**Remote-controlled tracked ball-pushing tank**

**Who and why**
- An integrator is fitting out a game field at one customer's site.
- Remote players drive small tanks by live video and push a ball into a goal.
- We need 20 tanks a year.

**Use**
- Indoors, on flat painted board with low joints; ground clearance at least 10 mm.
- Ball: about 70 mm across, 0.05 kg, rolling on the floor. It must stay with the tank through gentle turns.
- At least 0.4 m/s across the field; turns on the spot.
- One hour of mixed play per charge; recharged in place overnight.
- The player sees the ball at the front and the goal ahead.

**Size and mass**
- Fits a parking bay 330 mm long, 210 mm wide and 220 mm high.
- No more than 1.5 kg.

**Knocks to survive**
- 60 N rearward on one front corner.
- 300 N forward on the middle of the back.
- 50 N rearward from a hand on anything that covers the tracks.
- 30 N rearward at camera height.

**Must work with**
- The site's Wi-Fi camera: 43 mm across, 21 mm deep, magnetic back, micro-USB.
- The integrator's game controller: an Arduino Uno R3, 68.6 by 53.3 mm, with its USB-B lead and a plug-on board. It must be reachable for service.
- The site's adapters: 18 to 24 V, 5.5 by 2.1 mm plug.
- Electrical rating: 11.1 V nominal, about 30 W with both drives at rated load.

**Safety**
- The drives switch off within 0.5 s of losing commands.
- One switch on the tank cuts all power.

**Maker**
- A small robot workshop. No dedicated moulds or press tools.
- One person assembles each tank with hand tools.

**Design reasoning**

## What the field asks of the drive

I plan on 1.15 kg, a weight of 11.3 N. With friction of about 0.6 on painted board, the tracks can push with about 7 N. At a pitch radius of 23 mm that is 3.5 N × 0.023 m = 0.08 N m per sprocket. The ball needs almost nothing, so grip sets the load.

Turning on the spot scrubs the tracks sideways: 0.6 × 11.3 N × 0.116 m / 4 = 0.2 N m. Over 136 mm between track centres that is 1.4 N a track, plus chain friction. The short wheelbase keeps this low.

The knocks size the structure, far more than the ball does.

## Three layout choices

| Choice | Taken | Alternative | Why it loses |
|---|---|---|---|
| Motors | Opposite corners, left rear and right front | Both on one axle line | Two 66 mm motors end to end make the tank 232 mm wide; the bay allows 210 |
| Game controller | Upright behind the camera mast | Flat on the deck behind the driver board | Lengthwise, boards and USB plug need about 149 mm of a 142 mm hull; crosswise, the plug hangs over a track |
| Ball contact | C-shaped bow | Straight blade | The ball rolls off the end in a turn |

## Tracks and tension

Bought link track, 45 mm wide with 8 mm pitch, needs no mould. Eighteen teeth give 144 mm a turn and put the axles 27 mm above the floor. A 25 mm motor then clears it by 14.5 mm. Forty-seven links set the axles 116 mm apart.

| Per sprocket | Value |
|---|---|
| Needed in a straight push | 0.08 N m |
| Gearmotor, rated for short pushes | 0.29 N m |
| At the driver's 1.65 A limit | 0.42 N m |
| Stalled on a bare supply, for sizing | 0.65 N m |

An aluminium hub on the 4 mm shaft drives the nylon sprocket through an oblong spigot. The gearhead's own bush carries the overhung wheel, which is simple but not made for drops.

Each idler runs on two 624 bearings on an M4 bolt. The bolt moves 2.5 mm inward, to close the track, and 5.5 mm outward. The outward travel takes up 11 mm of chain, more than one link. A captive nut lets one key from outside set it.

## A frame that takes the rams

The frame is a 2 mm aluminium channel. The plates of pusher and tail lie between it and the hull, and four 8 mm pegs under the hull pass through them into the frame. A 300 N ram on the tail loads two pegs with 150 N each. They bear on about 1.2 mm of frame: 150 / (8 × 1.2) = 16 MPa, or 31 MPa if one peg takes it all, against roughly 45 MPa for printed nylon.

The frame's round holes locate the pegs. The plates' holes are slotted across the tank, so print error does not stop assembly, yet they still bear fore and aft.

## Keeping the ball, and covering the tracks

The bow spans 23 to 47 mm above the floor, so its middle meets the ball at its 35 mm centre height. It is 49 mm deep inside, so the ball's centre sits within the tips. The 150 mm mouth forgives poor aim by video.

At 60 N on one tip the lever to the plate's edge is 39.5 mm. The bow is 5.4 mm thick and 24 mm high: 2370 / 117 = about 20 MPa, against roughly 45 MPa for PETG along its layers.

Wings on the front guard stand above the tracks' front corners. With 50 N at 19.5 mm from the root, a 4.6 by 26 mm section sees 11 MPa; at the very tip the same push gives 20 MPa.

## Seeing over the bow

The camera looks 30 degrees down from about 150 mm up. The held ball's centre lies 40 degrees down, 10 below the line of sight; the horizon lies 30 above it. The camera's field must cover both.

At 30 N the mast's two posts see 30 × 44 / 106 = 12 MPa where they are thin, and under 20 MPa with their pockets. The foot is the harder place: 30 N × 98 mm over a 5 mm lever puts about 147 N on each of four inserts.

## Pieces at twenty a year

| Pieces | Material | Process | What it asks of the shape |
|---|---|---|---|
| Frame | Aluminium 5052-H32 | Laser, two bends | One thickness, open channel |
| Hubs, axle standoffs | Aluminium 6061-T6 | Turned; hub also milled | Round, worked from the ends |
| Idlers | Acetal | Turned, teeth milled | Bearing seats bored |
| Sprockets, sliders, hull tub, deck | PA12 | Powder printed in one build | Play at the fits |
| Pusher, guard, tail, carrier, mast, cradle, cage | PETG | Filament printed | Layers along the main bending |
| USB joint band | PETG | Filament printed | Arms spring along the layers |
| Battery pad | Foam | Sheet cut | Flat |
| Camera keeper | Mild steel | Laser, zinc plated | Flat disc |
| Label | PET | Sheet cut | Flat |
| Driver, power and plug-on boards | FR4 | Etched, soldered | Flat, holes for screws |

Bought: gearmotors, tracks, bearings, a protected 2.6 Ah pack, switch, sockets, Wi-Fi module, camera, controller, leads and fasteners.

## Leads through one shaft

Motor and supply leads rise through one straight way, 11 by 12 mm through hull and deck, with their plugs on. The frame's hole is 15 by 16 mm, so the metal edge stays clear of them. Housings of different series or pin counts keep supply, motor and signal plugs apart; on the driver board only the two motors share a type. A Y lead brings 5 V to the camera and the controller.

## Building it, and getting back in

1. Motors, hubs, sprockets, sliders and idlers go on the frame.
2. Pusher and tail are screwed down, then the loaded hull.
3. The deck, with driver board and mast, goes on while the three plugs pass up the way. It is screwed from below.
4. Tracks are closed and tensioned; the guard clips over the hull's front corners.
5. Controller, cage and camera follow.

To reach the controller, peel the taped USB coupling off the cage and undo its four side screws. Changing the pack is slower: guard and plugs come off, then the deck.

## Check against the brief

| Target | Verdict |
|---|---|
| 20 a year, no moulds or press tools, hand assembly | Met |
| Bay 330 × 210 × 220 mm | Met: 292 × 185 × 196 mm |
| 1.5 kg | Met by estimate: 1.15 kg; to be weighed |
| Clearance 10 mm | Met: 13.9 mm, under the idler sliders |
| 0.4 m/s | 194 rpm free at 11.1 V gives 0.47 m/s; chain drag and a nearly empty pack to be tested. At 9.5 V, where the electronics shut down, 166 rpm free gives only 0.40 m/s, and drag takes it below the target: a faster gearhead or a higher cut-off is needed |
| Turns on the spot; ball kept in gentle turns | The turn takes 1.4 N × 0.023 m = 0.03 N m plus chain friction, of 0.29 N m rated; both to be tested |
| One hour | In steady pushing, 2 × 0.5 A for the motors and 0.2 A for electronics give about 2 h; mixed play to be tested |
| Overnight charge in place, 18 to 24 V | Met: 1 A charger with the switch at "charge", stopped by its timer. The electronics stay on, so that the controller holds the drives off, from the charger's first flag until the switch is moved. They take 0.2 A and leave 0.8 A: 2.6 / 0.8 = 3.3 h, plus a slower end, fits a night. The charger starts again when they have drawn the pack down a little |
| 11.1 V, about 30 W | Met: 2 × 1.2 A × 11.1 V = 26.6 W, plus 2.2 W for camera, controller and Wi-Fi module; short pushes at the current limit exceed it |
| 60, 300 and 50 N knocks | Bow, wing and pegs hold by hand calculation; the tail and the prints as made are to be tested. Pushed at half its tray's height, the tail's 37 by 4 mm neck sees 300 × 12 / 99 + 2 = 38 MPa of about 45, and more higher up: it needs ribs or a thicker plate |
| 30 N at the camera | Posts hold by calculation; foot inserts and deck to be tested |
| Ball and goal in view | To be tested with the site's camera |
| Camera, controller and adapter fit | Met: 43 mm camera in a 43.5 mm cradle, Uno on three of its own holes, 5.5 × 2.1 mm charging socket |
| Drives off within 0.5 s | The driver board is set to switch them off after 0.4 s; the tolerance is to be tested |
| One power switch | Met: a miniature two-pole changeover toggle switch (run, off, charge) in the hull's rear wall. "Off" parts the pack from drives, electronics and charger, and the charging socket from the charger; a plain on-off switch would leave the charger joined to the pack |

The trade-off I accept is the slow pack change. Two questions to the gearmotor's seller stay open. Does the bush bear the overhung sprocket, with 0.42 / 0.023 = 18 N of chain pull 28 mm from the gearhead's face? If not, the sprocket needs an outer bearing. And does the motor bear 1.2 A for the half minute that the Wi-Fi module allows? If not, the module must stop it sooner.

design.py (build123d, millimetres) builds the pieces and their assembly, and ends with product, the parts list, where each made piece names the folder of its shop programs. Its other words: bodies: what moves as one, the first standing still; joins: how the copies of a body hold; joints: a tree, each at 0 in the pose drawn; couples: gears, screws, belts and cables; rolls: how it runs on the floor; cables: drawn only; order: each copy with the way it comes from, and how far; show: about six seconds of the product at work; along: threaded on before the wire is fixed; in_place: wound, tied or threaded where it sits; yearly: how many are made in a year; spec: the ratings, loads, sizes and flows of such a product; drives: what moves each axis; tools: tool points with their payload. Part 1 of 3:

FILE: design.py
"""Tankball tank: a remote-driven, skid-steered ball pusher. X forward, Y left, Z up."""
import math

from build123d import *


# Track. A link's y runs from its inner edge outward, its z away from the wheels.
PITCH, TEETH, LINKS, GEAR_X = 8, 18, 47, 2  # GEAR_X: the wheels' middle, ahead of the hull's
TRACK_Y, TRACK_W = 45.5, 45
GROUSER_W, GROUSER_H, GROUSER_FROM = 2.6, 4, 4.6
KNUCKLE_R, KNUCKLE_TAPER = 2.1, 0.5
LEADING_KNUCKLES = ((4.6, 10.5), (15.7, 20.4), (25.6, 31), (36.6, 41.7))
TRAILING_KNUCKLES = ((0, 4.3), (20.7, 25.3), (31.3, 36.3))
PIN_D, PIN_L, PIN_PLAY = 1.5, 41, 0.2  # PITCH holds from pin to pin with the track taut, as it is drawn
HORNS, HORN_W, HORN_H = (22, 33.5), 2.6, 6.5
PITCH_R = PITCH / 2 / math.sin(math.pi / TEETH)
WHEELBASE = (LINKS - TEETH) * PITCH / 2
AXLE_X, AXLE_Z = WHEELBASE / 2, PITCH_R + GROUSER_H

# Frame, a channel under the hull
FRAME_L, FRAME_W, FRAME_T, FRAME_BEND_R, FRAME_Z = 146, 85, 2, 2, 43
FRAME_DEPTH, FRAME_WAIST, FRAME_TAB_L, FRAME_CORNER_R = 27, 11, 32, 4
SLACKEN, TIGHTEN = 2.5, 5.5  # the idler's travel: inward to close the track, outward to take up tolerance and wear
SLOT_AT, TENSION_TRAVEL = AXLE_X + (TIGHTEN - SLACKEN) / 2, SLACKEN + TIGHTEN
M3_CLEAR, M4_CLEAR, M3_SINK, CLINCH_HOLE = 3.4, 4.5, 6.72, 4.2
# One straight way through frame, hull, deck, carrier and driver board, open from above and wide enough for the plugs
WIRE_HOLE_AT, WIRE_HOLE, FRAME_WIRE_HOLE = (-12, 24), (11, 12), (15, 16)

# Gearmotor 25GA-370
MOTOR_D, MOTOR_L, GEARHEAD_L, CAN_D, CAN_L = 25, 66, 21, 24.4, 31
MOTOR_BOSS_D, MOTOR_BOSS_H, MOTOR_SCREWS, MOTOR_TAGS = 7, 2.5, 17, 12
MOTOR_HOLE_D = MOTOR_BOSS_D + 0.2
SHAFT_D, SHAFT_OUT, SHAFT_FLAT = 4, 12, 3.5
CLIP_AT, CLIP_BASE, CLIP_DROP, CLIP_BORE = (27, 24), 10, 3.5, 2.9  # on the motor's leads

# Hub and sprocket
HUB_Y, HUB_D, HUB_NOSE_D, HUB_NOSE, SET_SCREW_AT = 43.5, 12, 10, 2.4, 5.5  # the nose passes between the motor's screws
HUB_BORE_L = FRAME_W / 2 - FRAME_T + SHAFT_OUT - HUB_Y  # the shaft's end stops on the bore's floor
HUB_THREAD_L, HUB_CORE_D, HUB_CORE_L = 7.4, 3.3, 8.5
SPIGOT_L, SPIGOT_W, SPIGOT_H, SPIGOT_PLAY = 11, 7, 6, 0.3
SPROCKET_Y, SPROCKET_L = 56.9, 33.5
HUB_L = SPROCKET_Y - HUB_Y
INNER_RIM_R, INNER_RIM_T, OUTER_RIM_R, OUTER_RIM_T = 22, 3.6, 24, 2.8
WAIST_R, WAIST_BLEND = 11, 6
TOOTH_SEAT_R, TOOTH_SEAT_AT, TOOTH_FLANK = 1.5, 22, 30
SPROCKET_WEB, SPROCKET_WELL_D, POCKET_DEPTH = 11, 12, 6.3

# Idler on two 624 bearings
IDLER_Y, IDLER_D, IDLER_HUB_D, IDLER_BLEND = 53.5, 41, 22, 2
IDLER_L = SPROCKET_Y + SPROCKET_L - IDLER_Y
INNER_DISC_T, IDLER_WELL_D, IDLER_WELL = 12, 16, 6.5
BEARING_BORE, BEARING_D, BEARING_W, BEARING_PRESS, IDLER_BORE = 4, 13, 5, 0.08, 8
OUTER_BEARING_AT, BEARING_FLOAT = 25, 0.2  # the bolt clamps the inner rings only
OUTER_SHOULDER = OUTER_BEARING_AT - BEARING_FLOAT
SPACER_D, SPACER_BORE = 7, 4.3  # a stock M4 sleeve; the idler's bore keeps it in line for the bolt
STANDOFF_D, STANDOFF_BORE, STANDOFF_NOSE_D, STANDOFF_NOSE = 10, 4.2, 6.5, 1
SPACER_L, STANDOFF_L = OUTER_BEARING_AT - BEARING_W, IDLER_Y - FRAME_W / 2
SLIDER_L, SLIDER_T, SLIDER_WALL, SLIDER_LIP = 16, 7.8, 1.8, 3.5
NUT_AF, NUT_H, WASHER_D, WASHER_T = 7, 5, 9, 0.8  # ISO 10511 and ISO 7089, M4
LEAD_IN = 0.3

# Pusher and tail plates lie between frame and hull
PLATE_T, PLATE_W, PLATE_FROM = 4, 77, 18
HULL_SCREW_X, HULL_SCREW_Y = 24, 33
PLATE_SCREW = (30, 12)  # each plate has two screws of its own, into the frame
HULL_PEG, HULL_PEG_D, HULL_PEG_L, HULL_PEG_HOLE = (39, 22), 8, 5.8, 8.3  # the tub's pegs pass through plate and frame, and take a ram in shear
HULL_PEG_SLOT = 9.5  # the frame locates the pegs; the plates' holes are slotted across the tank, and still bear on them fore and aft
BOW_X, BOW_T, BOW_H, BOW_R, BOW_STRAIGHT, BOW_SWEEP, BOW_EDGE = 113.7, 5.4, 24, 39, 89, 114, 0.8
BOW_SEAM = 0.4
WINDOW_X, WINDOW_L, WINDOW_W = 81, 16, 15
SLOT_X, SLOT_L, SLOT_W, SLOT_Y = 87, 16, 4.4, 29.7
BOW_RIBS, BOW_RIB_T, BOW_RIB_H = ((18, 75), (37, 81)), 3, 21  # y and rear end of each rib

HULL_L, HULL_W, HULL_H, HULL_R, HULL_EDGE, WALL = 142, 86, 25, 3, 1.5, 2.4
HULL_Z = FRAME_Z + PLATE_T
DECK_Z = HULL_Z + HULL_H
DECK_H, DECK_LIP, PRINT_PLAY = 4, 1.5, 0.25
TUB_H = HULL_H - DECK_H
FAN_X, FAN_FOCUS_Y, FAN_STEP, FAN_RIB, FAN_DEPTH = -5, -16, 9.4, 2, 1.3
FAN_POCKETS, FAN_IN_Y, FAN_RISE, FAN_DRAFT = 8, 31, 2.6, 35
FAN_HALF = FAN_POCKETS / 2 * FAN_STEP
LID_SCREW_X, LID_SCREW_Y, LID_BOSS_Z, COLUMN_D = 34, 33, 14.5, 7  # from under the frame; the deck lifts off once guard and plugs are off
INSERT_D, INSERT_L, INSERT_HOLE = 4, 5, 6.5
PACK, PACK_X = (70, 56, 18.9), 30.8
PAD, PAD_X, PAD_R, PAD_HOLE_D = (60, 40, 2), 27.8, 3, 9
REAR_PANEL_Z, JACK_Y, LEAD_D = 11.5, -23, 2.8
SWITCH_Z, SWITCH_BODY, SWITCH_BUSH, SWITCH_LEVER, SWITCH_NUT = 12.5, (13, 12, 10), (6, 9), (3, 10.5), (10, 3.2)  # it goes in from inside, over the power board's posts
SWITCH_TAGS = (4.7, 4.8, 4.5)  # from throw to throw, from pole to pole, and their length
GROMMET_Y, GROMMET_Z, GROMMET_D, GROMMET_SLOT = 24, 14.5, 6, 5  # the seat is open to the rim, so that the lead goes in with its plugs on
LABEL, LABEL_X = (13, 20, 0.2), 63

# Guard: heights from the top of the pusher plate
TAB_X, TAB_Y, TAB_T, TAB_SLOPE = (65.3, 76.5), (32.2, 45.8), 3, (3.8, 2)
BAR_X, BAR_H = 79, 10
CHEEK_Z, FOOT_X = 12, 80.5
GUARD_SCREW = (76.2, 37.3)
WING_X, WING_T, WING_Y, WING_TIP, WING_Z, WING_RAMP = 86, 4.6, (46.5, 80), 17.5, (19, 45), 9
STRUT_Y, STRUT_Z, STRUT_BEND = (35.5, 45.8), (8, 24), (80.5, 51, 11)

# Tail: heights from the frame
FIN_Y, FIN_IN_Y, FIN_T, FIN_H, FIN_EDGE = 49, 33, 2.8, 32, 0.6
FIN_POST_X, FIN_POST_Y, FIN_KNEE_X, FIN_TIP, FIN_END_X, FIN_CHEEK_X = -87, 38.3, -106.5, (-123.3, 41.4), -122, -60
TRAY_Y, TRAY_BACK_X, TRAY_BACK_Y, TRAY_CORNER_X, TRAY_H, TAIL_NOTCH_X = 18.5, -123, 11.7, -120, 28, -104
TRAY_ROOT = (5, 14)

# Carrier: heights from the deck
CARRIER_X, CARRIER_Y, CARRIER_T = (-40, 29.5), 27, 3
CARRIER_TABS, CARRIER_TAB_Y, TAB_LIP, TAB_LIP_H = ((16.3, 25), (-40, -31)), 35.3, 1.8, 6
NOSE_X, NOSE_Y, NOSE_H = (25, 34.4), (17, 13), 14
LUG_X, LUG_Y, LUG_H = (27, 31.8), (17.6, 25.5), 17
NOSE_SCREW, MAST_SCREWS = (29.5, 8), [(-34.8, y) for y in (24, 8, -8, -24)]

# Boards: sizes, holes and sockets about each board's own origin
PCB_T = 1.6
DRIVER, DRIVER_X, DRIVER_LIFT, DRIVER_HOLE = (52.4, 51.6), -2.6, 9, (23, 22.8)
DRIVER_NOTCH = (WIRE_HOLE_AT[0] - DRIVER_X, WIRE_HOLE_AT[1] - WIRE_HOLE[1] / 2 - 0.5, WIRE_HOLE[0] + 1)  # x, floor and width
# Each kind of lead has a housing of its own, so that no plug fits a header of another voltage or job: series and ways
CONNECTORS = {"Pack": ("Micro-Fit", 3), "Switch": ("Micro-Fit dual", 2), "Power": ("Micro-Fit", 2), "Supply": ("Micro-Fit upright", 2),
              "Lead": ("XH", 2), "Charge": ("XH", 3), "Link": ("XH", 6), "Camera": ("PH", 2), "Stop": ("PH", 3), "Status": ("PH", 4)}
JST = {"XH": (2.5, 2.45, (-3.4, 2.35), 7, 9.8), "PH": (2, 1.95, (-2.8, 1.7), 6, 8)}  # pitch, end wall, across, height of header and of plug
POWER_PITCH, POWER_PLUG_OUT, POWER_WIRE_Z, POWER_BODY = 3, 7, 2.8, 9.9  # Micro-Fit 3.0
PEG_D, PEG_BACK = 3, 4.6  # Micro-Fit 3.0 locating peg, behind the mouth
# A socket is (kind, x, y, turn); a lying Micro-Fit's mouth faces its own +y.
DRIVER_SOCKETS = {"12 V": ("Supply", -11, 13.5, 0), "left motor": ("Lead", -20.8, 14.5, 0), "right motor": ("Lead", -1.2, 14.5, 0),
                  "USB": ("Camera", -22.5, -10, 90), "stop": ("Stop", 3, 22.5, 0), "link": ("Link", -10, -13.5, 0)}
WIFI, WIFI_AT, WIFI_ROWS, HEADER_PITCH, HEADER_H = (36.6, 20.3), (14.5, 0), 17.78, 2.54, 8.5
WIFI_TURN = -90  # the module's own +x is its USB end, with pins 1 and 24; the board's pads turn with it
POWER, POWER_AT, POWER_LIFT = (36, 39), (-35, -7.5), 6
POWER_HOLES = [(x, y) for x in (14.5, -14.5) for y in (1.5, -16)]
POWER_SOCKETS = {"pack": ("Pack", 10.7, POWER[1] / 2, 0), "12 V": ("Power", -2, POWER[1] / 2, 0), "switch": ("Switch", -12.5, POWER[1] / 2, 0),
                 "charge": ("Charge", -14.5, -7.3, 90), "status": ("Status", -4, -15.7, 0)}
UNO, UNO_TOP = (68.6, 53.3), 168  # Arduino Uno R3 outline, holes and headers
UNO_HOLES = ((14, 2.5), (66, 7.6), (66, 35.6))
UNO_HEADERS = ((27.9, 2.5, 8), (50.8, 2.5, 6), (18.8, 50.8, 10), (45.7, 50.8, 8))
UNO_JACK_Y, UNO_USB_Y, UNO_USB_OUT, UNO_LIFT, SHIELD_LIFT = 7.6, 38.1, 6.3, 1.5, 13
UNO_USB_PINS = ((14.5, 20.5), (44.5, 48))  # the USB chip's programming pins, close beside the long header
# The Uno's solder tails, as fields in x and y: headers, barrel socket, USB socket, chip socket, programming pins and crystal
UNO_TAILS = (*(((x - 0.5, x + (count - 1) * HEADER_PITCH + 0.5), (y - 0.5, y + 0.5)) for x, y, count in UNO_HEADERS),
             ((4.5, 12), (6, 9)), ((7, 9.5), (2.5, 4.5)), ((3, 5), (31.5, 32.5)), ((3, 5), (43.5, 44.5)), ((6.5, 9), (36.5, 40)),
             ((28, 61.5), (12, 13)), ((28, 61.5), (20, 21)), ((63, 66.5), (25, 31)), UNO_USB_PINS, ((16.5, 22.5), (25.5, 26.5)))
TAILS_H, TAILS_RELIEF, TAILS_MARGIN = 2.2, 1.2, 1  # their height, and the mast's pockets under them
TAILS_LINK = (UNO_USB_PINS[0], (UNO_USB_PINS[1][1], UNO_TAILS[2][1][1]))  # the pocket under those pins opens into the header's
SHIELD_OVER, UNO_LAMP = 1.5, (2, 26.5)
SHIELD_USB_Y, SHIELD_HEADER, SHIELD_SPARE = 22.4, (2.5, 28.4), (2.5, 42.2)
SHIELD_SOCKETS = {"link": ("Link", 57, 38, 90), "status": ("Status", 65.5, 22, 90), "stop": ("Stop", 48, 11.5, 90)}

# Mast and sleeve: heights from the carrier
MAST_Z = DECK_Z + CARRIER_T
MAST_X, MAST_T, MAST_POST_T, MAST_Y, MAST_POST_Y, MAST_H = -39.8, 3.1, 6.3, 30, 22, 95
MAST_SILL, MAST_RIBS = (10, 9), ((22, 32), (57, 62))
MAST_WINDOWS = ((9, 21, 20), (36, 54, 16))
SLEEVE_D, SLEEVE_WALL, SLEEVE_L, SLEEVE_Z, SLEEVE_FALL = 34.4, 2.6, 42, 98, 8
CAMERA_X, CAMERA_Z, CAMERA_DIP = -1.5, 160, 30
CAMERA_D, CAMERA_FRONT_D, CAMERA_L, CAMERA_BACK_D, CAMERA_BACK = 43, 41, 21, 18.5, 2.5
MAGNET_D, KEEPER_D, KEEPER_T = 16, 18, 2  # the camera's magnet and the steel disc that it sits on
CAMERA_SEAM, CAMERA_PLUG = (1.5, 0.3), (6.5, 10.5, 14)  # the back cover's seam: where, and how wide
CRADLE_X, CRADLE_Y, CRADLE_LIP_R, CRADLE_LIP_T, CRADLE_SCREW = (-27, -15.5), 16, 17.5, 3, (-23, 11.5)  # about the camera's axis
CRADLE_BACK, CRADLE_FRONT = -0.2, CAMERA_L + 0.2

# Cage: heights from its lowest hoop, the screws' from the floor
CAGE_BACK_X, CAGE_KNEE_X, CAGE_BACK_Y, CAGE_SIDE_T, CAGE_BACK_T = -78.4, -58, 28.3, 3.2, 4
HOOPS, HOOP_PITCH, HOOP_H, CAGE_POST_Y, CAGE_POST_W = 5, 19, 6, 11, 4
CAGE_H = (HOOPS - 1) * HOOP_PITCH + HOOP_H
CAGE_Z = MAST_Z + MAST_H - CAGE_H
CAGE_SCREW_X, CAGE_SCREW_Z = MAST_X + MAST_POST_T / 2, (109, 162)

# USB leads
JOINT_AT, JOINT_ANGLE, USB_T = (-71.5, 14.2), 52, 8.6
WAIST_W, BAND_T, BAND_HOOK, BAND_HOOK_H = 16.4, 1.3, 0.6, 1.4
COLLAR_L, COLLAR_T = 2, 0.9
Y_SOCKET_EDGE, Y_SOCKET_TOP, Y_SOCKET_CROWN = ((0, 10), (9, 9.7), (17, 8.4), (26.5, 5)), ((0, 8.4), (9, 8.2), (17, 6.3), (23, 1.5)), 2.6
USB_B_NOSE, USB_GRIP = (7.2, 8), 0.04  # USB type B shell, and how far it spreads the socket's springs
BAND_L, PLUG_L, Y_SOCKET_L, RELIEF_L = 13, 27.5, 26.5, 10.5
ANGLE_PLUG_H, ANGLE_PLUG_W, ANGLE_PLUG_ARM = 21.5, 11.4, 17
TAIL_PLUG_AT, TAIL_PLUG_ANGLE, TAIL_PLUG_RISE = (-117.5, 23, 78), 85, 35

BASE = (Align.CENTER, Align.CENTER, Align.MIN)
CUT = Mode.SUBTRACT
UP, DOWN, AHEAD, BACK, LEFT, RIGHT = (0, 0, 1), (0, 0, -1), (1, 0, 0), (-1, 0, 0), (0, 1, 0), (0, -1, 0)


def block(xs, ys, zs, mode=Mode.ADD):
    """A box between two x, two y and two z."""
    with Locations((sum(xs) / 2, sum(ys) / 2, sum(zs) / 2)):
        Box(*(abs(b - a) for a, b in (xs, ys, zs)), mode=mode)


def rod(d, start, way, length, mode=Mode.ADD):
    """A cylinder from a point along a direction."""
    with Locations(Plane(start, z_dir=way)):
        Cylinder(d / 2, length, align=BASE, mode=mode)


def posts(d, points, z0, z1, mode=Mode.ADD):
    """Upright cylinders, or holes, at several points."""
    with Locations(*[(x, y, z0) for x, y in points]):
        Cylinder(d / 2, z1 - z0, align=BASE, mode=mode)


def outline(points, plane=Plane.XY):
    """A polygon on a plane."""
    return plane * Face(Wire.make_polygon([(u, v, 0) for u, v in points]))


def prism(points, z0, z1, mode=Mode.ADD):
    """A polygon in plan, raised from z0 to z1."""
    extrude(outline(points, Plane.XY.offset(z0)), z1 - z0, dir=(0, 0, 1), mode=mode)


def web(points, y0, y1, mode=Mode.ADD):
    """A polygon in (x, z), carried from y0 to y1."""
    extrude(outline(points, Plane.XZ.offset(-min(y0, y1))), abs(y1 - y0), dir=(0, 1, 0), mode=mode)


def turned(points, mode=Mode.ADD):
    """A profile in (radius, z), revolved about z."""
    revolve(outline(points, Plane.XZ), Axis.Z, mode=mode)


def corners(x, y):
    return [(i * x, j * y) for i in (1, -1) for j in (1, -1)]


def pair(x, y):
    return [(x, y), (x, -y)]


def facing(point, way, across=None):
    """The place of a piece whose z points along way."""
    return Plane(point, x_dir=across, z_dir=way).location


# ---------------------------------------------------------------- running gear

def make_frame():
    """Bent channel; z = 0 is its top face. Motors sit at opposite corners, idlers in slots at the other two."""
    axle, half = AXLE_Z - FRAME_Z, FRAME_L / 2
    with BuildPart() as frame:
        with BuildSketch(Plane.YZ) as section:
            with Locations((0, -FRAME_DEPTH)):
                RectangleRounded(FRAME_W, 2 * FRAME_DEPTH, FRAME_BEND_R + FRAME_T)
                RectangleRounded(FRAME_W - 2 * FRAME_T, 2 * (FRAME_DEPTH - FRAME_T), FRAME_BEND_R, mode=CUT)
        extrude(amount=half, both=True)
        with BuildSketch(Plane.XZ) as flange:
            tab = half - FRAME_TAB_L
            Polygon((-half, 0), (-half, -FRAME_DEPTH), (-tab, -FRAME_DEPTH), (-tab, -FRAME_WAIST), (tab, -FRAME_WAIST),
                    (tab, -FRAME_DEPTH), (half, -FRAME_DEPTH), (half, 0), align=None)
            fillet(flange.vertices().filter_by(lambda v: v.Y < -1), FRAME_CORNER_R)
        extrude(amount=FRAME_W, both=True, mode=Mode.INTERSECT)
        for side in (1, -1):
            with BuildSketch(Plane((GEAR_X, side * FRAME_W / 2, 0), x_dir=(side, 0, 0), z_dir=(0, -side, 0))):
                with Locations((-AXLE_X, axle)):
                    Circle(MOTOR_HOLE_D / 2)
                    with GridLocations(MOTOR_SCREWS, 0, 2, 1):
                        Circle(M3_CLEAR / 2)
                with Locations((SLOT_AT, axle)):
                    SlotCenterToCenter(TENSION_TRAVEL, M4_CLEAR)
            extrude(amount=FRAME_T, mode=CUT)
        with BuildSketch():
            with Locations(WIRE_HOLE_AT):
                RectangleRounded(*FRAME_WIRE_HOLE, FRAME_CORNER_R)
            for d, points in FRAME_HOLES.values():
                with Locations(*points):
                    Circle(d / 2)
        extrude(amount=-FRAME_T, mode=CUT)
    return frame.part


def make_track_link():
    """One link; its pins lie at x = +-PITCH / 2, and bear on the far side of each eye."""
    half, reach = GROUSER_W / 2, PITCH / 2 + KNUCKLE_R
    with BuildPart() as link:
        with BuildSketch(Plane.XZ):
            with Locations((0, (GROUSER_H - KNUCKLE_R) / 2)):
                SlotOverall(GROUSER_H + KNUCKLE_R, GROUSER_W, rotation=90)
            Polygon((-half, 0), (half, 0), (half, GROUSER_H), (-half, GROUSER_H), align=None)
        extrude(amount=-TRACK_W)
        block((-half, half), (0, GROUSER_FROM), (KNUCKLE_R, GROUSER_H), CUT)
        for way, knuckles, bore in ((1, LEADING_KNUCKLES, PIN_D + PIN_PLAY), (-1, TRAILING_KNUCKLES, PIN_D)):
            with BuildSketch(Plane.XZ, mode=Mode.PRIVATE) as eye:
                with Locations((way * PITCH / 4, 0)):
                    Rectangle(PITCH / 2, 2 * KNUCKLE_R)
                with Locations((way * PITCH / 2, 0)):
                    Circle(KNUCKLE_R)
                with Locations((way * (PITCH - bore + PIN_D) / 2, 0)):
                    Circle(bore / 2, mode=CUT)
            bar = extrude(eye.sketch, TRACK_W, dir=(0, 1, 0), mode=Mode.PRIVATE)
            for y0, y1 in knuckles:
                plan = [(0, max(y0 - KNUCKLE_TAPER, 0)), (way * reach, y0 + KNUCKLE_TAPER / 2),
                        (way * reach, y1 - KNUCKLE_TAPER / 2), (0, y1 + KNUCKLE_TAPER)]
                add(bar & extrude(outline(plan), GROUSER_H, both=True, mode=Mode.PRIVATE))
        for y in HORNS:
            web([(-half, -KNUCKLE_R + half), (-half / 2, -HORN_H), (half / 2, -HORN_H), (half, -KNUCKLE_R + half)], y - HORN_W / 2, y + HORN_W / 2)
    return link.part


def link_places():
    """Each link of a track, about the middle of its inner edge."""
    def pin(k):
        way, k = (1, k) if k < LINKS / 2 else (-1, k - LINKS / 2)
        run = min(k * PITCH, WHEELBASE)
        a = (k - run / PITCH) * 2 * math.pi / TEETH
        return way * (run - AXLE_X + PITCH_R * math.sin(a)), way * PITCH_R * math.cos(a)

    pins = [pin(k) for k in range(LINKS)]
    return [Location(((a[0] + b[0]) / 2, 0, (a[1] + b[1]) / 2), (0, -math.degrees(math.atan2(b[1] - a[1], b[0] - a[0])), 0))
            for a, b in zip(pins, pins[1:] + pins[:1])]


def make_track():
    """Links on steel pins, each pin tight in the trailing knuckles and free in the leading ones."""
    link = make_track_link()
    with BuildPart() as pin:
        rod(PIN_D - 0.02, (-PITCH / 2, 0.4, 0), (0, 1, 0), PIN_L)
    return Compound([place * piece for place in link_places() for piece in (link, pin.part)])


def tooth_gap():
    """Where the flank of a gap on +x leaves its seat, and its way outward."""
    a = math.radians(TOOTH_FLANK)
    return (TOOTH_SEAT_AT - TOOTH_SEAT_R * math.sin(a), TOOTH_SEAT_R * math.cos(a)), (math.cos(a), math.sin(a))


def cut_teeth(z0, z1):
    """The gaps that take the track's grousers."""
    (x, y), (dx, dy) = tooth_gap()
    with BuildSketch() as gap:
        with Locations((TOOTH_SEAT_AT, 0)):
            Circle(TOOTH_SEAT_R)
        Polygon((x, -y), (x + 5 * dx, -y - 5 * dy), (x + 5 * dx, y + 5 * dy), (x, y), align=None)
    with BuildSketch(Plane.XY.offset(z0)) as gaps:
        with PolarLocations(0, TEETH):
            add(gap.sketch)
    extrude(gaps.sketch, z1 - z0, mode=CUT)


def make_sprocket():
    """Two toothed rims on a waist that clears the horns; z = 0 faces the hub."""
    shoulder = SPROCKET_L - OUTER_RIM_T
    with BuildPart() as sprocket:
        with BuildSketch(Plane.XZ) as profile:
            Polygon((0, 0), (INNER_RIM_R, 0), (INNER_RIM_R, INNER_RIM_T), (WAIST_R, INNER_RIM_T), (WAIST_R, shoulder),
                    (OUTER_RIM_R, shoulder), (OUTER_RIM_R, SPROCKET_L), (0, SPROCKET_L), align=None)
            fillet(profile.vertices().filter_by(lambda v: abs(v.X - WAIST_R) < 0.01), WAIST_BLEND)
        revolve(axis=Axis.Z)
        cut_teeth(0, SPROCKET_L)
        with BuildSketch():
            SlotOverall(SPIGOT_L, SPIGOT_W)
        extrude(amount=POCKET_DEPTH, mode=CUT)
        posts(M4_CLEAR, [(0, 0)], 0, SPROCKET_L, CUT)
        posts(SPROCKET_WELL_D, [(0, 0)], SPROCKET_WEB, SPROCKET_L, CUT)
        chamfer(sprocket.faces().sort_by(Axis.Z)[0].inner_wires()[0].edges(), LEAD_IN)
    return sprocket.part


def make_hub():
    """Reamed blind for the 4 mm motor shaft, with an M3 set screw on +x, an oblong spigot and an M4 thread for the sprocket."""
    r, nose, top = HUB_D / 2, HUB_NOSE_D / 2, HUB_L + SPIGOT_H
    with BuildPart() as hub:
        turned([(0, 0), (nose - LEAD_IN, 0), (nose, LEAD_IN), (nose, HUB_NOSE), (r - LEAD_IN, HUB_NOSE), (r, HUB_NOSE + LEAD_IN), (r, HUB_L), (0, HUB_L)])
        with BuildSketch(Plane.XY.offset(HUB_L)):
            SlotOverall(SPIGOT_L - SPIGOT_PLAY, SPIGOT_W - SPIGOT_PLAY)
        extrude(amount=SPIGOT_H)
        chamfer(hub.faces().sort_by(Axis.Z)[-1].edges(), LEAD_IN)
        turned([(0, 0), (SHAFT_D / 2 + LEAD_IN, 0), (SHAFT_D / 2, LEAD_IN), (SHAFT_D / 2, HUB_BORE_L), (0, HUB_BORE_L)], CUT)
        posts(4, [(0, 0)], top - HUB_THREAD_L, top, CUT)
        posts(HUB_CORE_D, [(0, 0)], top - HUB_CORE_L, top, CUT)
        rod(3, (0, 0, SET_SCREW_AT), (1, 0, 0), r, CUT)
    return hub.part


def make_idler():
    """A plain disc beside the horns and a toothed outer rim like the sprocket's; both bearing seats are tight."""
    r, hub, seat, bore = IDLER_D / 2, IDLER_HUB_D / 2, (BEARING_D - BEARING_PRESS) / 2, IDLER_BORE / 2
    rim, floor = IDLER_L - OUTER_RIM_T, IDLER_L - IDLER_WELL
    with BuildPart() as idler:
        with BuildSketch(Plane.XZ) as profile:
            Polygon((seat + LEAD_IN, 0), (r - LEAD_IN, 0), (r, LEAD_IN), (r, INNER_DISC_T), (hub, INNER_DISC_T), (hub, rim), (OUTER_RIM_R, rim),
                    (OUTER_RIM_R, IDLER_L), (IDLER_WELL_D / 2, IDLER_L), (IDLER_WELL_D / 2, floor),
                    (seat + LEAD_IN, floor), (seat, floor - LEAD_IN), (seat, OUTER_SHOULDER), (bore, OUTER_SHOULDER),
                    (bore, BEARING_W), (seat, BEARING_W), (seat, LEAD_IN), align=None)
            fillet(profile.vertices().filter_by(lambda v: abs(v.X - hub) < 0.01), IDLER_BLEND)
        revolve(axis=Axis.Z)
        cut_teeth(rim, IDLER_L)
    return idler.part


def make_axle_standoff():
    """Stands on the frame; its nose touches the inner ring only."""
    r, bore, nose, step = STANDOFF_D / 2, STANDOFF_BORE / 2, STANDOFF_NOSE_D / 2, STANDOFF_L - STANDOFF_NOSE
    with BuildPart() as standoff:
        turned([(bore, 0), (r, 0), (r, step - LEAD_IN), (r - LEAD_IN, step), (nose, step),
                (nose, STANDOFF_L), (bore + LEAD_IN, STANDOFF_L), (bore, STANDOFF_L - LEAD_IN)])
    return standoff.part


def make_axle_slider():
    """Hooks round the frame's flange and keeps the axle's washer and nut captive, so that one key from outside sets the track.
    z = 0 is the flange's inner face, y points up."""
    xs, play = (-SLIDER_L / 2, SLIDER_L / 2), PRINT_PLAY
    top, edge = FRAME_Z - FRAME_T - AXLE_Z - play, FRAME_Z - FRAME_DEPTH - AXLE_Z - play
    bottom, outside = edge - SLIDER_WALL, -FRAME_T - play
    section = [(bottom, SLIDER_T), (top, SLIDER_T), (top, play + FRAME_BEND_R), (top - FRAME_BEND_R, play), (edge, play), (edge, outside),
               (edge + SLIDER_LIP, outside), (edge + SLIDER_LIP, outside - SLIDER_WALL), (bottom, outside - SLIDER_WALL)]
    with BuildPart() as slider:
        extrude(outline(section, Plane.YZ.offset(xs[0])), SLIDER_L, dir=AHEAD)
        chamfer([edge for face in slider.faces().filter_by(Axis.X) for edge in face.edges()], LEAD_IN)
        posts(WASHER_D + 2 * play, [(0, 0)], 0, WASHER_T + play, CUT)
        hexagon(NUT_AF + play, 0, WASHER_T + NUT_H + play, CUT)
        posts(M4_CLEAR, [(0, 0)], 0, SLIDER_T, CUT)
    return slider.part


# ---------------------------------------------------------------- hull

def hull_plan(inset, z):
    """The hull's outline, set in by inset."""
    with BuildSketch(Plane.XY.offset(z)) as plan:
        RectangleRounded(HULL_L - 2 * inset, HULL_W - 2 * inset, max(HULL_R - inset, 0.5))
    return plan.sketch


def wire_hole():
    with BuildSketch() as hole:
        with Locations(WIRE_HOLE_AT):
            RectangleRounded(*WIRE_HOLE, 2)
    return hole.sketch


LID_SCREWS, HULL_SCREWS = corners(LID_SCREW_X, LID_SCREW_Y), corners(HULL_SCREW_X, HULL_SCREW_Y)
PLATE_SCREWS, HULL_PEGS = corners(*PLATE_SCREW), corners(*HULL_PEG)
FRAME_HOLES = {"hull and lid screws": (M3_CLEAR, HULL_SCREWS + LID_SCREWS), "clinch nuts": (CLINCH_HOLE, PLATE_SCREWS), "pegs": (HULL_PEG_HOLE, HULL_PEGS)}
POWER_SCREWS = [(POWER_AT[0] + x, POWER_AT[1] + y) for x, y in POWER_HOLES]
DRIVER_SCREWS = [(DRIVER_X + x, y) for x, y in corners(*DRIVER_HOLE)]
DECK_SCREWS = pair(*NOSE_SCREW) + MAST_SCREWS


def make_hull_tub():
    """Holds pack, power board, switch and charging socket."""
    rear, cradle_x, cradle_y = -HULL_L / 2, PACK_X - PACK[0] / 2 - PRINT_PLAY, PACK[1] / 2 + PRINT_PLAY
    with BuildPart() as tub:
        extrude(hull_plan(0, 0), TUB_H)
        fillet(tub.faces().sort_by(Axis.Z)[0].edges(), HULL_EDGE)
        extrude(hull_plan(WALL, WALL), TUB_H, mode=CUT)
        posts(HULL_PEG_D, HULL_PEGS, -HULL_PEG_L, 0)
        chamfer(tub.edges().group_by(Axis.Z)[0], 2 * LEAD_IN)
        posts(COLUMN_D, LID_SCREWS, WALL, LID_BOSS_Z)
        for x, y in LID_SCREWS:
            block((x - 1, x + 1), (y, math.copysign(HULL_W / 2 - WALL, y)), (WALL, LID_BOSS_Z))
        posts(M3_CLEAR, LID_SCREWS, 0, LID_BOSS_Z, CUT)
        posts(2 * INSERT_D, HULL_SCREWS, WALL, INSERT_HOLE + 1.5)
        posts(INSERT_D, HULL_SCREWS, 0, INSERT_HOLE, CUT)
        posts(5.5, POWER_SCREWS, WALL, POWER_LIFT)
        posts(1.8, POWER_SCREWS, 0, POWER_LIFT, CUT)
        for side in (1, -1):  # cradle of the pack
            block((cradle_x - 2, cradle_x), (side * 13, side * 19), (WALL, 10))
            block((2 * PACK_X - cradle_x, HULL_L / 2 - WALL), (side * 13, side * 16), (WALL, 10))
            for x in (12, 50):
                block((x, x + 2), (side * cradle_y, side * (HULL_W / 2 - WALL)), (WALL, 10))
        extrude(wire_hole(), WALL, mode=CUT)
        rod(SWITCH_BUSH[0] + 0.3, (rear, 0, SWITCH_Z), (1, 0, 0), WALL, CUT)
        rod(8.3, (rear, JACK_Y, REAR_PANEL_Z), (1, 0, 0), WALL, CUT)
        rod(GROMMET_D, (rear, GROMMET_Y, GROMMET_Z), (1, 0, 0), WALL, CUT)
        block((rear, rear + WALL), (GROMMET_Y - GROMMET_SLOT / 2, GROMMET_Y + GROMMET_SLOT / 2), (GROMMET_Z, TUB_H), CUT)
    return tub.part


def fan_pocket(k):
    """The sunk panel between rib k and the next; the ribs radiate from one point."""
    def ray(x, y):
        return FAN_X + x * (y - FAN_FOCUS_Y) / (HULL_W / 2 - FAN_FOCUS_Y), y

    def inner(x):
        return ray(x, FAN_IN_Y + FAN_RISE * (x / FAN_HALF) ** 2)

    a, b = k * FAN_STEP + FAN_RIB / 2, (k + 1) * FAN_STEP - FAN_RIB / 2
    return [inner(a), inner(b), ray(b, HULL_W / 2 + 2), ray(a, HULL_W / 2 + 2)]


def make_deck():
    """The lid, with a fan of ribs sunk into each edge; z = 0 is its top face."""
    edge, rear, tongue = HULL_W / 2, -HULL_L / 2, GROMMET_SLOT / 2 - PRINT_PLAY
    with BuildPart() as deck:
        extrude(hull_plan(0, 0), -DECK_H)
        fillet(deck.faces().sort_by(Axis.Z)[-1].edges(), HULL_EDGE)
        extrude(hull_plan(WALL + PRINT_PLAY, -DECK_H), -DECK_LIP)
        extrude(hull_plan(2 * WALL, -WALL), -DECK_H, mode=CUT)
        block((rear, rear + WALL), (GROMMET_Y - tongue, GROMMET_Y + tongue), (GROMMET_Z + GROMMET_D / 2 - HULL_H, -DECK_H))  # shuts the grommet in
        for side in (1, -1):
            block((FAN_X - FAN_HALF, FAN_X + FAN_HALF), (side * (FAN_IN_Y - 1), side * (edge - 2 * WALL)), (-WALL - FAN_DEPTH, -WALL))
        posts(2 * INSERT_D, LID_SCREWS, LID_BOSS_Z - HULL_H, -WALL)
        posts(INSERT_D, LID_SCREWS, LID_BOSS_Z - HULL_H, LID_BOSS_Z - HULL_H + INSERT_HOLE, CUT)
        for side in (1, -1):
            for k in range(-FAN_POCKETS // 2, FAN_POCKETS // 2):
                extrude(outline([(x, side * y) for x, y in fan_pocket(k)]), FAN_DEPTH, dir=DOWN, taper=FAN_DRAFT, mode=CUT)
        extrude(wire_hole(), -WALL, mode=CUT)
        with Locations(*[facing((x, y, -WALL), (0, 0, -1)) for x, y in DECK_SCREWS]):
            CounterSinkHole(M3_CLEAR / 2, M3_SINK / 2, WALL, 90)
    return deck.part


PAD_HOLES = pair(NOSE_SCREW[0] - PAD_X, NOSE_SCREW[1])


def make_pack_pad():
    """Drawn as cut; the deck squeezes it onto the pack. Two holes leave the carrier's screws free."""
    with BuildPart() as pad:
        with BuildSketch():
            RectangleRounded(*PAD[:2], PAD_R)
            with Locations(*PAD_HOLES):
                Circle(PAD_HOLE_D / 2, mode=CUT)
        extrude(amount=PAD[2])
    return pad.part


def make_label():
    with BuildPart() as label:
        Box(*LABEL, align=BASE)
    return label.part


# ---------------------------------------------------------------- red fittings

def plate_holes(way):
    """What fixes the front or the rear plate: countersunk screws into the frame, slots for the tub's pegs, and ways for hull and lid screws."""
    def mine(points):
        return [(x, y) for x, y in points if x * way > 0]

    posts(M3_CLEAR, mine(HULL_SCREWS + LID_SCREWS), 0, PLATE_T, CUT)
    with BuildSketch() as slots:
        with Locations(*mine(HULL_PEGS)):
            SlotOverall(HULL_PEG_SLOT, HULL_PEG_HOLE, rotation=90)
    extrude(slots.sketch, PLATE_T, mode=CUT)
    with Locations(*[(x, y, PLATE_T) for x, y in mine(PLATE_SCREWS)]):
        CounterSinkHole(M3_CLEAR / 2, M3_SINK / 2, PLATE_T, 90)


def make_pusher():
    """Slotted plate and C-shaped bow; z = 0 lies on the frame."""
    centre = (BOW_X + BOW_R, BOW_STRAIGHT / 2)
    with BuildPart() as pusher:
        with BuildSketch(Plane.XY.offset(PLATE_T)):
            with BuildLine():
                outer = CenterArc(centre, BOW_R, 180, -BOW_SWEEP)
                inner = CenterArc(centre, BOW_R - BOW_T, 180, -BOW_SWEEP)
                Line(outer @ 1, inner @ 1)
                Polyline(outer @ 0, (BOW_X, 0), (BOW_X + BOW_T, 0), inner @ 0)
            make_face()
            mirror(about=Plane.XZ)
        extrude(amount=BOW_H, dir=(0, 0, -1))
        chamfer(pusher.edges().group_by(Axis.Z)[-1], BOW_EDGE)
        block((PLATE_FROM, BOW_X + BOW_T / 2), (-PLATE_W / 2, PLATE_W / 2), (0, PLATE_T))
        block((TAB_X[0], FOOT_X), (-FRAME_W / 2, FRAME_W / 2), (0, PLATE_T))
        for side in (1, -1):
            for y, x in BOW_RIBS:
                web([(x, 0), (BOW_X, 0), (BOW_X, -BOW_RIB_H)], side * y - BOW_RIB_T / 2, side * y + BOW_RIB_T / 2)
        with BuildSketch():
            with Locations((WINDOW_X + WINDOW_L / 2, 0)):
                Rectangle(WINDOW_L, WINDOW_W)
            with Locations(*pair(SLOT_X, SLOT_Y)):
                SlotOverall(SLOT_L, SLOT_W)
            with Locations(*pair(*GUARD_SCREW)):
                Circle(M3_CLEAR / 2)
        extrude(amount=PLATE_T, mode=CUT)
        web([(BOW_X, PLATE_T), (BOW_X + BOW_SEAM, PLATE_T - BOW_SEAM), (BOW_X + 2 * BOW_SEAM, PLATE_T)], -PLATE_W / 2, PLATE_W / 2, CUT)  # seam of plate and bow
        plate_holes(1)
    return pusher.part


def make_guard():
    """A bar across the nose, with a clip over each corner of the hull and a strut up to each wing; z = 0 stands on the pusher plate."""
    nose, flank, top = HULL_L / 2 + PRINT_PLAY, HULL_W / 2 + PRINT_PLAY, HULL_H + TAB_T
    lean, back = math.sqrt(0.5), WING_X - WING_T
    tip = (WING_X - WING_TIP * lean, WING_Y[1] + WING_TIP * lean)
    heel, knee = WING_Y[0] + WING_RAMP, WING_Z[1] - WING_RAMP / 2
    with BuildPart() as guard:
        prism([(WING_X, heel), (WING_X, WING_Y[1]), tip, (tip[0] - WING_T * lean, tip[1] - WING_T * lean),
               (back, WING_Y[1] - WING_T * math.tan(math.pi / 8)), (back, heel)], *WING_Z)
        chamfer(guard.edges().group_by(Axis.Z)[-1].filter_by(lambda e: e.center().Y > heel + 1), 0.6)
        root = [(TAB_X[1], STRUT_Y[0], STRUT_Z[0]), (TAB_X[1], STRUT_Y[1], STRUT_Z[0]), (TAB_X[1], STRUT_Y[1], STRUT_Z[1]), (TAB_X[1], STRUT_Y[0], STRUT_Z[1])]
        bend = [(WING_X, WING_Y[0], STRUT_BEND[2]), STRUT_BEND, (*STRUT_BEND[:2], knee), (WING_X, WING_Y[0], knee)]
        wing = [(WING_X, heel, WING_Z[0]), (back, heel, WING_Z[0]), (back, heel, WING_Z[1] - 0.6), (WING_X, heel, WING_Z[1] - 0.6)]
        loft([Face(Wire.make_polygon(section)) for section in (root, bend, wing)], ruled=True)
        web([(TAB_X[0], HULL_H), (TAB_X[1], HULL_H), (TAB_X[1], top), (TAB_X[0] + TAB_SLOPE[0], top), (TAB_X[0], top - TAB_SLOPE[1])], *TAB_Y)
        block((nose, TAB_X[1]), TAB_Y, (STRUT_Z[0], HULL_H))
        block(TAB_X, (flank, TAB_Y[1]), (CHEEK_Z, HULL_H))
        block((nose, BAR_X), (0, FRAME_W / 2), (0, BAR_H))
        block((nose, FOOT_X), (TAB_Y[0], FRAME_W / 2), (0, BAR_H))
        posts(INSERT_D, [GUARD_SCREW], 0, INSERT_HOLE, CUT)
        mirror(about=Plane.XZ)
    return guard.part


def make_tail():
    """Plate, two fins that clip the hull's rear corners, and the curved tray between them; z = 0 lies on the frame."""
    rear, flank, inboard = -HULL_L / 2 - PRINT_PLAY, HULL_W / 2 + PRINT_PLAY, FRAME_W / 2
    with BuildPart() as tail:
        prism([(-PLATE_FROM, 0), (-PLATE_FROM, PLATE_W / 2), (rear, PLATE_W / 2), (rear, inboard), (FIN_POST_X, inboard), (FIN_POST_X, FIN_Y),
               (FIN_KNEE_X, FIN_Y), FIN_TIP, (FIN_END_X, FIN_IN_Y), (TAIL_NOTCH_X, FIN_IN_Y), (TAIL_NOTCH_X, TRAY_Y),
               (TRAY_CORNER_X, TRAY_Y), (TRAY_BACK_X, TRAY_BACK_Y), (TRAY_BACK_X, 0)], 0, PLATE_T)
        prism([(TRAY_BACK_X, 0), (TRAY_BACK_X, TRAY_BACK_Y), (TRAY_CORNER_X, TRAY_Y), (TRAY_CORNER_X + FIN_T, TRAY_Y),
               (TRAY_BACK_X + FIN_T, TRAY_BACK_Y - FIN_T / 4), (TRAY_BACK_X + FIN_T, 0)], 0, TRAY_H)
        chamfer(tail.edges().group_by(Axis.Z)[-1].filter_by(lambda e: e.center().Y > 1), FIN_EDGE)
        prism([(FIN_POST_X, FIN_Y), (FIN_KNEE_X, FIN_Y), FIN_TIP, (FIN_END_X, FIN_IN_Y), (FIN_END_X + FIN_T, FIN_IN_Y),
               (FIN_TIP[0] + FIN_T, FIN_TIP[1] - FIN_T / 2), (FIN_KNEE_X + FIN_T / 4, FIN_Y - FIN_T), (FIN_POST_X, FIN_Y - FIN_T)], 0, FIN_H)
        chamfer(tail.edges().group_by(Axis.Z)[-1].filter_by(lambda e: e.center().X < FIN_POST_X - 1), FIN_EDGE)
        web([(TRAY_BACK_X + FIN_T / 2, 0), (TRAY_BACK_X + FIN_T + TRAY_ROOT[0], 0), (TRAY_BACK_X + FIN_T + TRAY_ROOT[0], PLATE_T),
             (TRAY_BACK_X + FIN_T / 2, PLATE_T + TRAY_ROOT[1])], 0, TRAY_BACK_Y + FIN_T)
        block((FIN_POST_X, rear), (FIN_POST_Y, inboard), (0, FIN_H))
        prism([(FIN_POST_X, inboard), (rear, inboard), (rear, flank), (FIN_CHEEK_X, flank), (FIN_CHEEK_X, flank + 1.6), (rear, FIN_Y), (FIN_POST_X, FIN_Y)], 0, FIN_H)
        web([(FIN_POST_X, 0), (FIN_CHEEK_X, 0), (FIN_CHEEK_X, FIN_H - 3)], inboard, FIN_Y, CUT)  # room for the track
        mirror(about=Plane.XZ)
        plate_holes(-1)
    return tail.part


def make_carrier():
    """Carries the driver board and the mast; z = 0 lies on the deck."""
    with BuildPart() as carrier:
        block(CARRIER_X, (0, CARRIER_Y), (0, CARRIER_T))
        for xs in CARRIER_TABS:
            block(xs, (0, CARRIER_TAB_Y), (0, CARRIER_T))
            block(xs, (CARRIER_TAB_Y - TAB_LIP, CARRIER_TAB_Y), (0, TAB_LIP_H))
        prism([(NOSE_X[0], 0), (NOSE_X[1], 0), (NOSE_X[1], NOSE_Y[1]), (CARRIER_X[1], NOSE_Y[0]), (CARRIER_X[1], CARRIER_Y), (NOSE_X[0], CARRIER_Y)], 0, NOSE_H)
        block(LUG_X, LUG_Y, (0, LUG_H))
        mirror(about=Plane.XZ)
        posts(7, DRIVER_SCREWS, CARRIER_T, DRIVER_LIFT)
        posts(3.5, DRIVER_SCREWS, CARRIER_T, DRIVER_LIFT, CUT)  # M2.5 inserts
        posts(INSERT_D, pair(*NOSE_SCREW), 0, INSERT_HOLE + 2, CUT)
        posts(M3_CLEAR, MAST_SCREWS, 0, CARRIER_T, CUT)
        extrude(wire_hole(), CARRIER_T, mode=CUT)
    return carrier.part


def camera_plane(z0=0):
    """The camera's rear face, with z along its line of sight and x toward its buttons."""
    a = math.radians(CAMERA_DIP)
    return Plane((CAMERA_X, 0, CAMERA_Z - z0), x_dir=(math.sin(a), 0, math.cos(a)), z_dir=(math.cos(a), 0, -math.sin(a)))


UNO_SCREWS = [(UNO[1] / 2 - y, UNO_TOP - x) for x, y in UNO_HOLES]

def make_sleeve_mast():
    """The upright that carries boards and cage, with the camera's sleeve on top; z = 0 stands on the carrier."""
    a, bore = math.radians(SLEEVE_FALL), SLEEVE_D / 2 - SLEEVE_WALL
    sleeve = Plane((MAST_X, 0, SLEEVE_Z), x_dir=(0, 1, 0), z_dir=(math.cos(a), 0, -math.sin(a)))
    seat = camera_plane(MAST_Z)
    with BuildPart() as mast:
        block((MAST_X, MAST_X + MAST_T), (0, MAST_Y), (0, MAST_H))
        block((MAST_X, MAST_X + MAST_POST_T), (MAST_POST_Y, MAST_Y), (0, MAST_H))
        block((MAST_X, MAST_X + MAST_SILL[0]), (0, MAST_Y), (0, MAST_SILL[1]))
        web([(MAST_X, MAST_SILL[1]), (MAST_X + MAST_SILL[0], MAST_SILL[1]), (MAST_X + MAST_POST_T, MAST_WINDOWS[1][1]), (MAST_X, MAST_WINDOWS[1][1])], MAST_POST_Y, MAST_Y)
        for zs in MAST_RIBS:
            block((MAST_X, MAST_X + MAST_POST_T), (0, MAST_Y), zs)
        for z0, z1, y in MAST_WINDOWS:
            block((MAST_X, MAST_X + MAST_T), (0, y), (z0, z1), CUT)
        block((MAST_X, CAMERA_X), (CRADLE_SCREW[1] - INSERT_D, CRADLE_SCREW[1] + INSERT_D), (MAST_RIBS[1][1], SLEEVE_Z - 5))  # bears sleeve and cradle
        mirror(about=Plane.XZ)
        with Locations(sleeve.offset(-5)):
            Cylinder(SLEEVE_D / 2, SLEEVE_L + 5, align=BASE)
            Cylinder(bore, 20, align=BASE, mode=CUT)
        with Locations(sleeve.offset(15)):
            Cone(bore, 1, bore - 1, align=BASE, mode=CUT)
        block((MAST_X - 10, MAST_X), (-MAST_Y, MAST_Y), (0, 2 * MAST_H), CUT)
        with Locations(seat.offset(-PRINT_PLAY)):
            Cylinder(CAMERA_D, CAMERA_L, align=BASE, mode=CUT)
        with Locations(seat.offset(-CAMERA_BACK)):
            Cylinder(CAMERA_BACK_D / 2 + PRINT_PLAY, CAMERA_BACK, align=BASE, mode=CUT)
        with Locations(seat.offset(-CAMERA_BACK - KEEPER_T)):
            Cylinder(KEEPER_D / 2 + 0.15, KEEPER_T, align=BASE, mode=CUT)
        for x, y in pair(*CRADLE_SCREW):
            rod(INSERT_D, seat.from_local_coords((x, y, -PRINT_PLAY)), -seat.z_dir, INSERT_HOLE + 1, CUT)
        posts(INSERT_D, MAST_SCREWS, 0, INSERT_HOLE + 1, CUT)
        for (x0, x1), (y0, y1) in (*UNO_TAILS, TAILS_LINK):
            block((MAST_X, MAST_X + TAILS_RELIEF), (UNO[1] / 2 - y0 + TAILS_MARGIN, UNO[1] / 2 - y1 - TAILS_MARGIN),
                  (UNO_TOP - MAST_Z - x0 + TAILS_MARGIN, UNO_TOP - MAST_Z - x1 - TAILS_MARGIN), CUT)
        for y, z in UNO_SCREWS:
            rod(2 * INSERT_D, (MAST_X, y, z - MAST_Z), (1, 0, 0), MAST_POST_T)
            rod(INSERT_D, (MAST_X, y, z - MAST_Z), (1, 0, 0), INSERT_HOLE + 0.5, CUT)
        for side in (1, -1):
            for z in CAGE_SCREW_Z:
                rod(2.3, (CAGE_SCREW_X, side * MAST_Y, z - MAST_Z), (0, -side, 0), MAST_Y - MAST_POST_Y, CUT)
    return mast.part


def make_camera_cradle():
    """Cups the camera from below: its lip lies over the front face and its fork holds the plug, so that the camera neither drops nor rolls.
    It shares the camera's axes"""
    back, front = CRADLE_BACK, CRADLE_FRONT
    top, wide, narrow = front + CRADLE_LIP_T, CAMERA_D / 2 + PRINT_PLAY, CAMERA_FRONT_D / 2 + PRINT_PLAY
    fork = CAMERA_PLUG[1] / 2 + PRINT_PLAY
    with BuildPart() as cradle:
        block(CRADLE_X, (-CRADLE_Y, CRADLE_Y), (back, top))
        fillet(cradle.edges().filter_by(Axis.Z).group_by(Axis.X)[0], 3)
        turned([(0, back), (wide, back), (narrow, front), (CRADLE_LIP_R, front), (CRADLE_LIP_R, top), (0, top)], CUT)
        block(CRADLE_X, (-fork, fork), (back, CAMERA_PORT[0] + CAMERA_PLUG[0] / 2 + 1), CUT)
        posts(M3_CLEAR, pair(*CRADLE_SCREW), back, top, CUT)
    return cradle.part


def make_keeper():
    with BuildPart() as keeper:
        Cylinder(KEEPER_D / 2, KEEPER_T, align=BASE)
    return keeper.part


def make_cage():
    """Five hoops round the upright boards, on two legs that screw to the mast."""
    front, inside, outside = MAST_X + MAST_POST_T, MAST_Y + 0.1, MAST_Y + 0.1 + CAGE_SIDE_T
    back, leg, gusset = CAGE_BACK_X + CAGE_BACK_T, MAST_X - 1, (HOOP_PITCH - HOOP_H) / 2
    hoop = [(front, inside), (front, outside), (CAGE_KNEE_X, outside), (CAGE_BACK_X, CAGE_BACK_Y), (CAGE_BACK_X, 0), (back, 0),
            (back, CAGE_BACK_Y - 2.3), (CAGE_KNEE_X + 0.4, inside)]
    with BuildPart() as cage:
        for k in range(HOOPS):
            prism(hoop, k * HOOP_PITCH, k * HOOP_PITCH + HOOP_H)
        block((leg, front), (inside, outside), (0, CAGE_H))
        for k in range(HOOPS):
            low, high = max(k * HOOP_PITCH - gusset, 0), min(k * HOOP_PITCH + HOOP_H + gusset, CAGE_H)
            web([(leg, low), (leg, high), (leg - gusset, k * HOOP_PITCH + HOOP_H), (leg - gusset, k * HOOP_PITCH)], inside, outside)
        block((CAGE_BACK_X, back), (CAGE_POST_Y - CAGE_POST_W / 2, CAGE_POST_Y + CAGE_POST_W / 2), (0, CAGE_H))
        for z in CAGE_SCREW_Z:
            rod(3.2, (CAGE_SCREW_X, inside, z - CAGE_Z), (0, 1, 0), CAGE_SIDE_T, CUT)
        mirror(about=Plane.XZ)
    return cage.part


# ---------------------------------------------------------------- bare boards

BOARD_R = 1.5


def board_outline(size, centre=(0, 0), notch=None):
    """A board's corners, anticlockwise, with a notch in its +y edge."""
    (x0, x1), (y0, y1) = ((c - s / 2, c + s / 2) for c, s in zip(centre, size))
    bay = []
    if notch:
        x, floor, width = notch
        bay = [(x + width / 2, y1), (x + width / 2, floor), (x - width / 2, floor), (x - width / 2, y1)]
    return [(x0, y0), (x1, y0), (x1, y1), *bay, (x0, y1)]


def bare_board(points, holes, d, sockets=()):
    with BuildPart() as board:
        with BuildSketch() as plan:
            Polygon(*points, align=None)
            fillet(plan.vertices(), BOARD_R)
            with Locations(*holes):
                Circle(d / 2, mode=CUT)
            for kind, x, y, turn in sockets:
                if CONNECTORS[kind][0] in ("Micro-Fit", "Micro-Fit dual"):
                    with Locations(Pos(x, y) * Rot(0, 0, turn) * Pos(0, -PEG_BACK)):
                        Circle(PEG_D / 2, mode=CUT)
        extrude(amount=PCB_T)
    return board.part


DRIVER_OUTLINE, POWER_OUTLINE = board_outline(DRIVER, notch=DRIVER_NOTCH), board_outline(POWER)
SHIELD_OUTLINE = board_outline((UNO[0] + SHIELD_OVER, UNO[1] + 2 * SHIELD_OVER), ((UNO[0] + SHIELD_OVER) / 2, UNO[1] / 2))


def make_driver_board():
    return bare_board(DRIVER_OUTLINE, corners(*DRIVER_HOLE), 2.7)


def make_power_board():
    return bare_board(POWER_OUTLINE, POWER_HOLES, 2.7, POWER_SOCKETS.values())


def make_shield_board():
    return bare_board(SHIELD_OUTLINE, UNO_HOLES, 3.2)


# ---------------------------------------------------------------- bought units

def make_motor_case():
    """Gearhead, can and end cap, behind the face at z = 0."""
    can = GEARHEAD_L + CAN_L
    with BuildPart() as case:
        turned([(0, MOTOR_BOSS_H), (MOTOR_BOSS_D / 2, MOTOR_BOSS_H), (MOTOR_BOSS_D / 2, 0), (MOTOR_D / 2 - 0.5, 0), (MOTOR_D / 2, -0.5), (MOTOR_D / 2, -GEARHEAD_L),
                (CAN_D / 2, -GEARHEAD_L), (CAN_D / 2, -can), (CAN_D / 2 - 1, -can), (CAN_D / 2 - 1, 3 - MOTOR_L), (0, 3 - MOTOR_L)])
        for y in (-MOTOR_TAGS / 2, MOTOR_TAGS / 2):
            block((-1.4, 1.4), (y - 0.25, y + 0.25), (-MOTOR_L, 3 - MOTOR_L))
        posts(SHAFT_D + 0.02, [(0, 0)], -10, MOTOR_BOSS_H, CUT)
        posts(SHAFT_D + 4, [(0, 0)], -8, -5.9, CUT)
        posts(3, [(-MOTOR_SCREWS / 2, 0), (MOTOR_SCREWS / 2, 0)], -5.5, 0, CUT)
    return case.part


def make_motor_shaft():
    with BuildPart() as shaft:
        posts(SHAFT_D - 0.03, [(0, 0)], -9.8, SHAFT_OUT)
        chamfer(shaft.edges().sort_by(Axis.Z)[-1], LEAD_IN)
        posts(SHAFT_D + 3.6, [(0, 0)], -7.95, -5.95)
        block((SHAFT_FLAT - SHAFT_D / 2, SHAFT_D), (-SHAFT_D, SHAFT_D), (MOTOR_BOSS_H + 1, SHAFT_OUT), CUT)
    return shaft.part


def make_battery_pack():
    """Three 18650 cells and their protection board in a sleeve."""
    with BuildPart() as pack:
        with BuildSketch(Plane.YZ):
            with Locations((0, PACK[2] / 2)):
                RectangleRounded(*PACK[1:], 8)
        extrude(amount=PACK[0] / 2, both=True)
    return pack.part


def make_toggle_switch():
    """Two-pole changeover switch with its lever at "off"; z = 0 is the outside of the wall that it clamps."""
    (length, width, depth), (throw, pole, tag) = SWITCH_BODY, SWITCH_TAGS
    back, tip = -WALL - depth, SWITCH_BUSH[1] - WALL
    with BuildPart() as switch:
        block((-length / 2, length / 2), (-width / 2, width / 2), (back, -WALL))
        posts(SWITCH_BUSH[0], [(0, 0)], -WALL, tip)
        posts(SWITCH_LEVER[0], [(0, 0)], tip, tip + SWITCH_LEVER[1])
        for x in (-throw, 0, throw):
            for y in (-pole / 2, pole / 2):
                block((x - 1, x + 1), (y - 0.4, y + 0.4), (back - tag, back))
    return switch.part


def make_charge_socket():
    with BuildPart() as socket:
        turned([(0, 2), (5, 2), (5, 0), (4, 0), (4, -8), (3.25, -8), (3.25, -13), (0, -13)])
        turned([(1, 2), (2.85, 2), (2.85, -7), (1, -7)], CUT)
    return socket.part


def make_grommet():
    with BuildPart() as grommet:
        turned([(LEAD_D / 2, 1.5), (4.5, 1.5), (4.5, 0), (GROMMET_D / 2, 0), (GROMMET_D / 2, -WALL), (4.5, -WALL), (4.5, -WALL - 1.5), (LEAD_D / 2, -WALL - 1.5)])
    return grommet.part


def make_wire_clip():
    """Self-adhesive; the leads snap in from below and run along x."""
    with BuildPart() as clip:
        Box(CLIP_BASE, CLIP_BASE, 1.5, align=BASE)
        rod(CLIP_BORE + 2.4, (-2, 0, CLIP_DROP), AHEAD, 4)
        rod(CLIP_BORE, (-2, 0, CLIP_DROP), AHEAD, 4, CUT)
        block((-2, 2), (-0.5, 0.5), (CLIP_DROP, 2 * CLIP_DROP), CUT)
    return clip.part


def make_wifi_module():
    """A Photon in its two 12-way sockets, with its USB socket toward +x."""
    with BuildPart() as module:
        for y in (-WIFI_ROWS / 2, WIFI_ROWS / 2):
            block((-6 * HEADER_PITCH, 6 * HEADER_PITCH), (y - 1.25, y + 1.25), (0, HEADER_H + 2.5))
        top = HEADER_H + 2.5 + PCB_T
        with BuildSketch(Plane.XY.offset(top)):
            RectangleRounded(*WIFI, 2)
        extrude(amount=-PCB_T)
        block((-12, 0), (-5.5, 5.5), (top, top + 2))
        block((13, 18.3), (-3.8, 3.8), (top, top + 2.6))
        for y in (-4, 4):
            block((5, 9), (y - 1.5, y + 1.5), (top, top + 1.8))
    return module.part
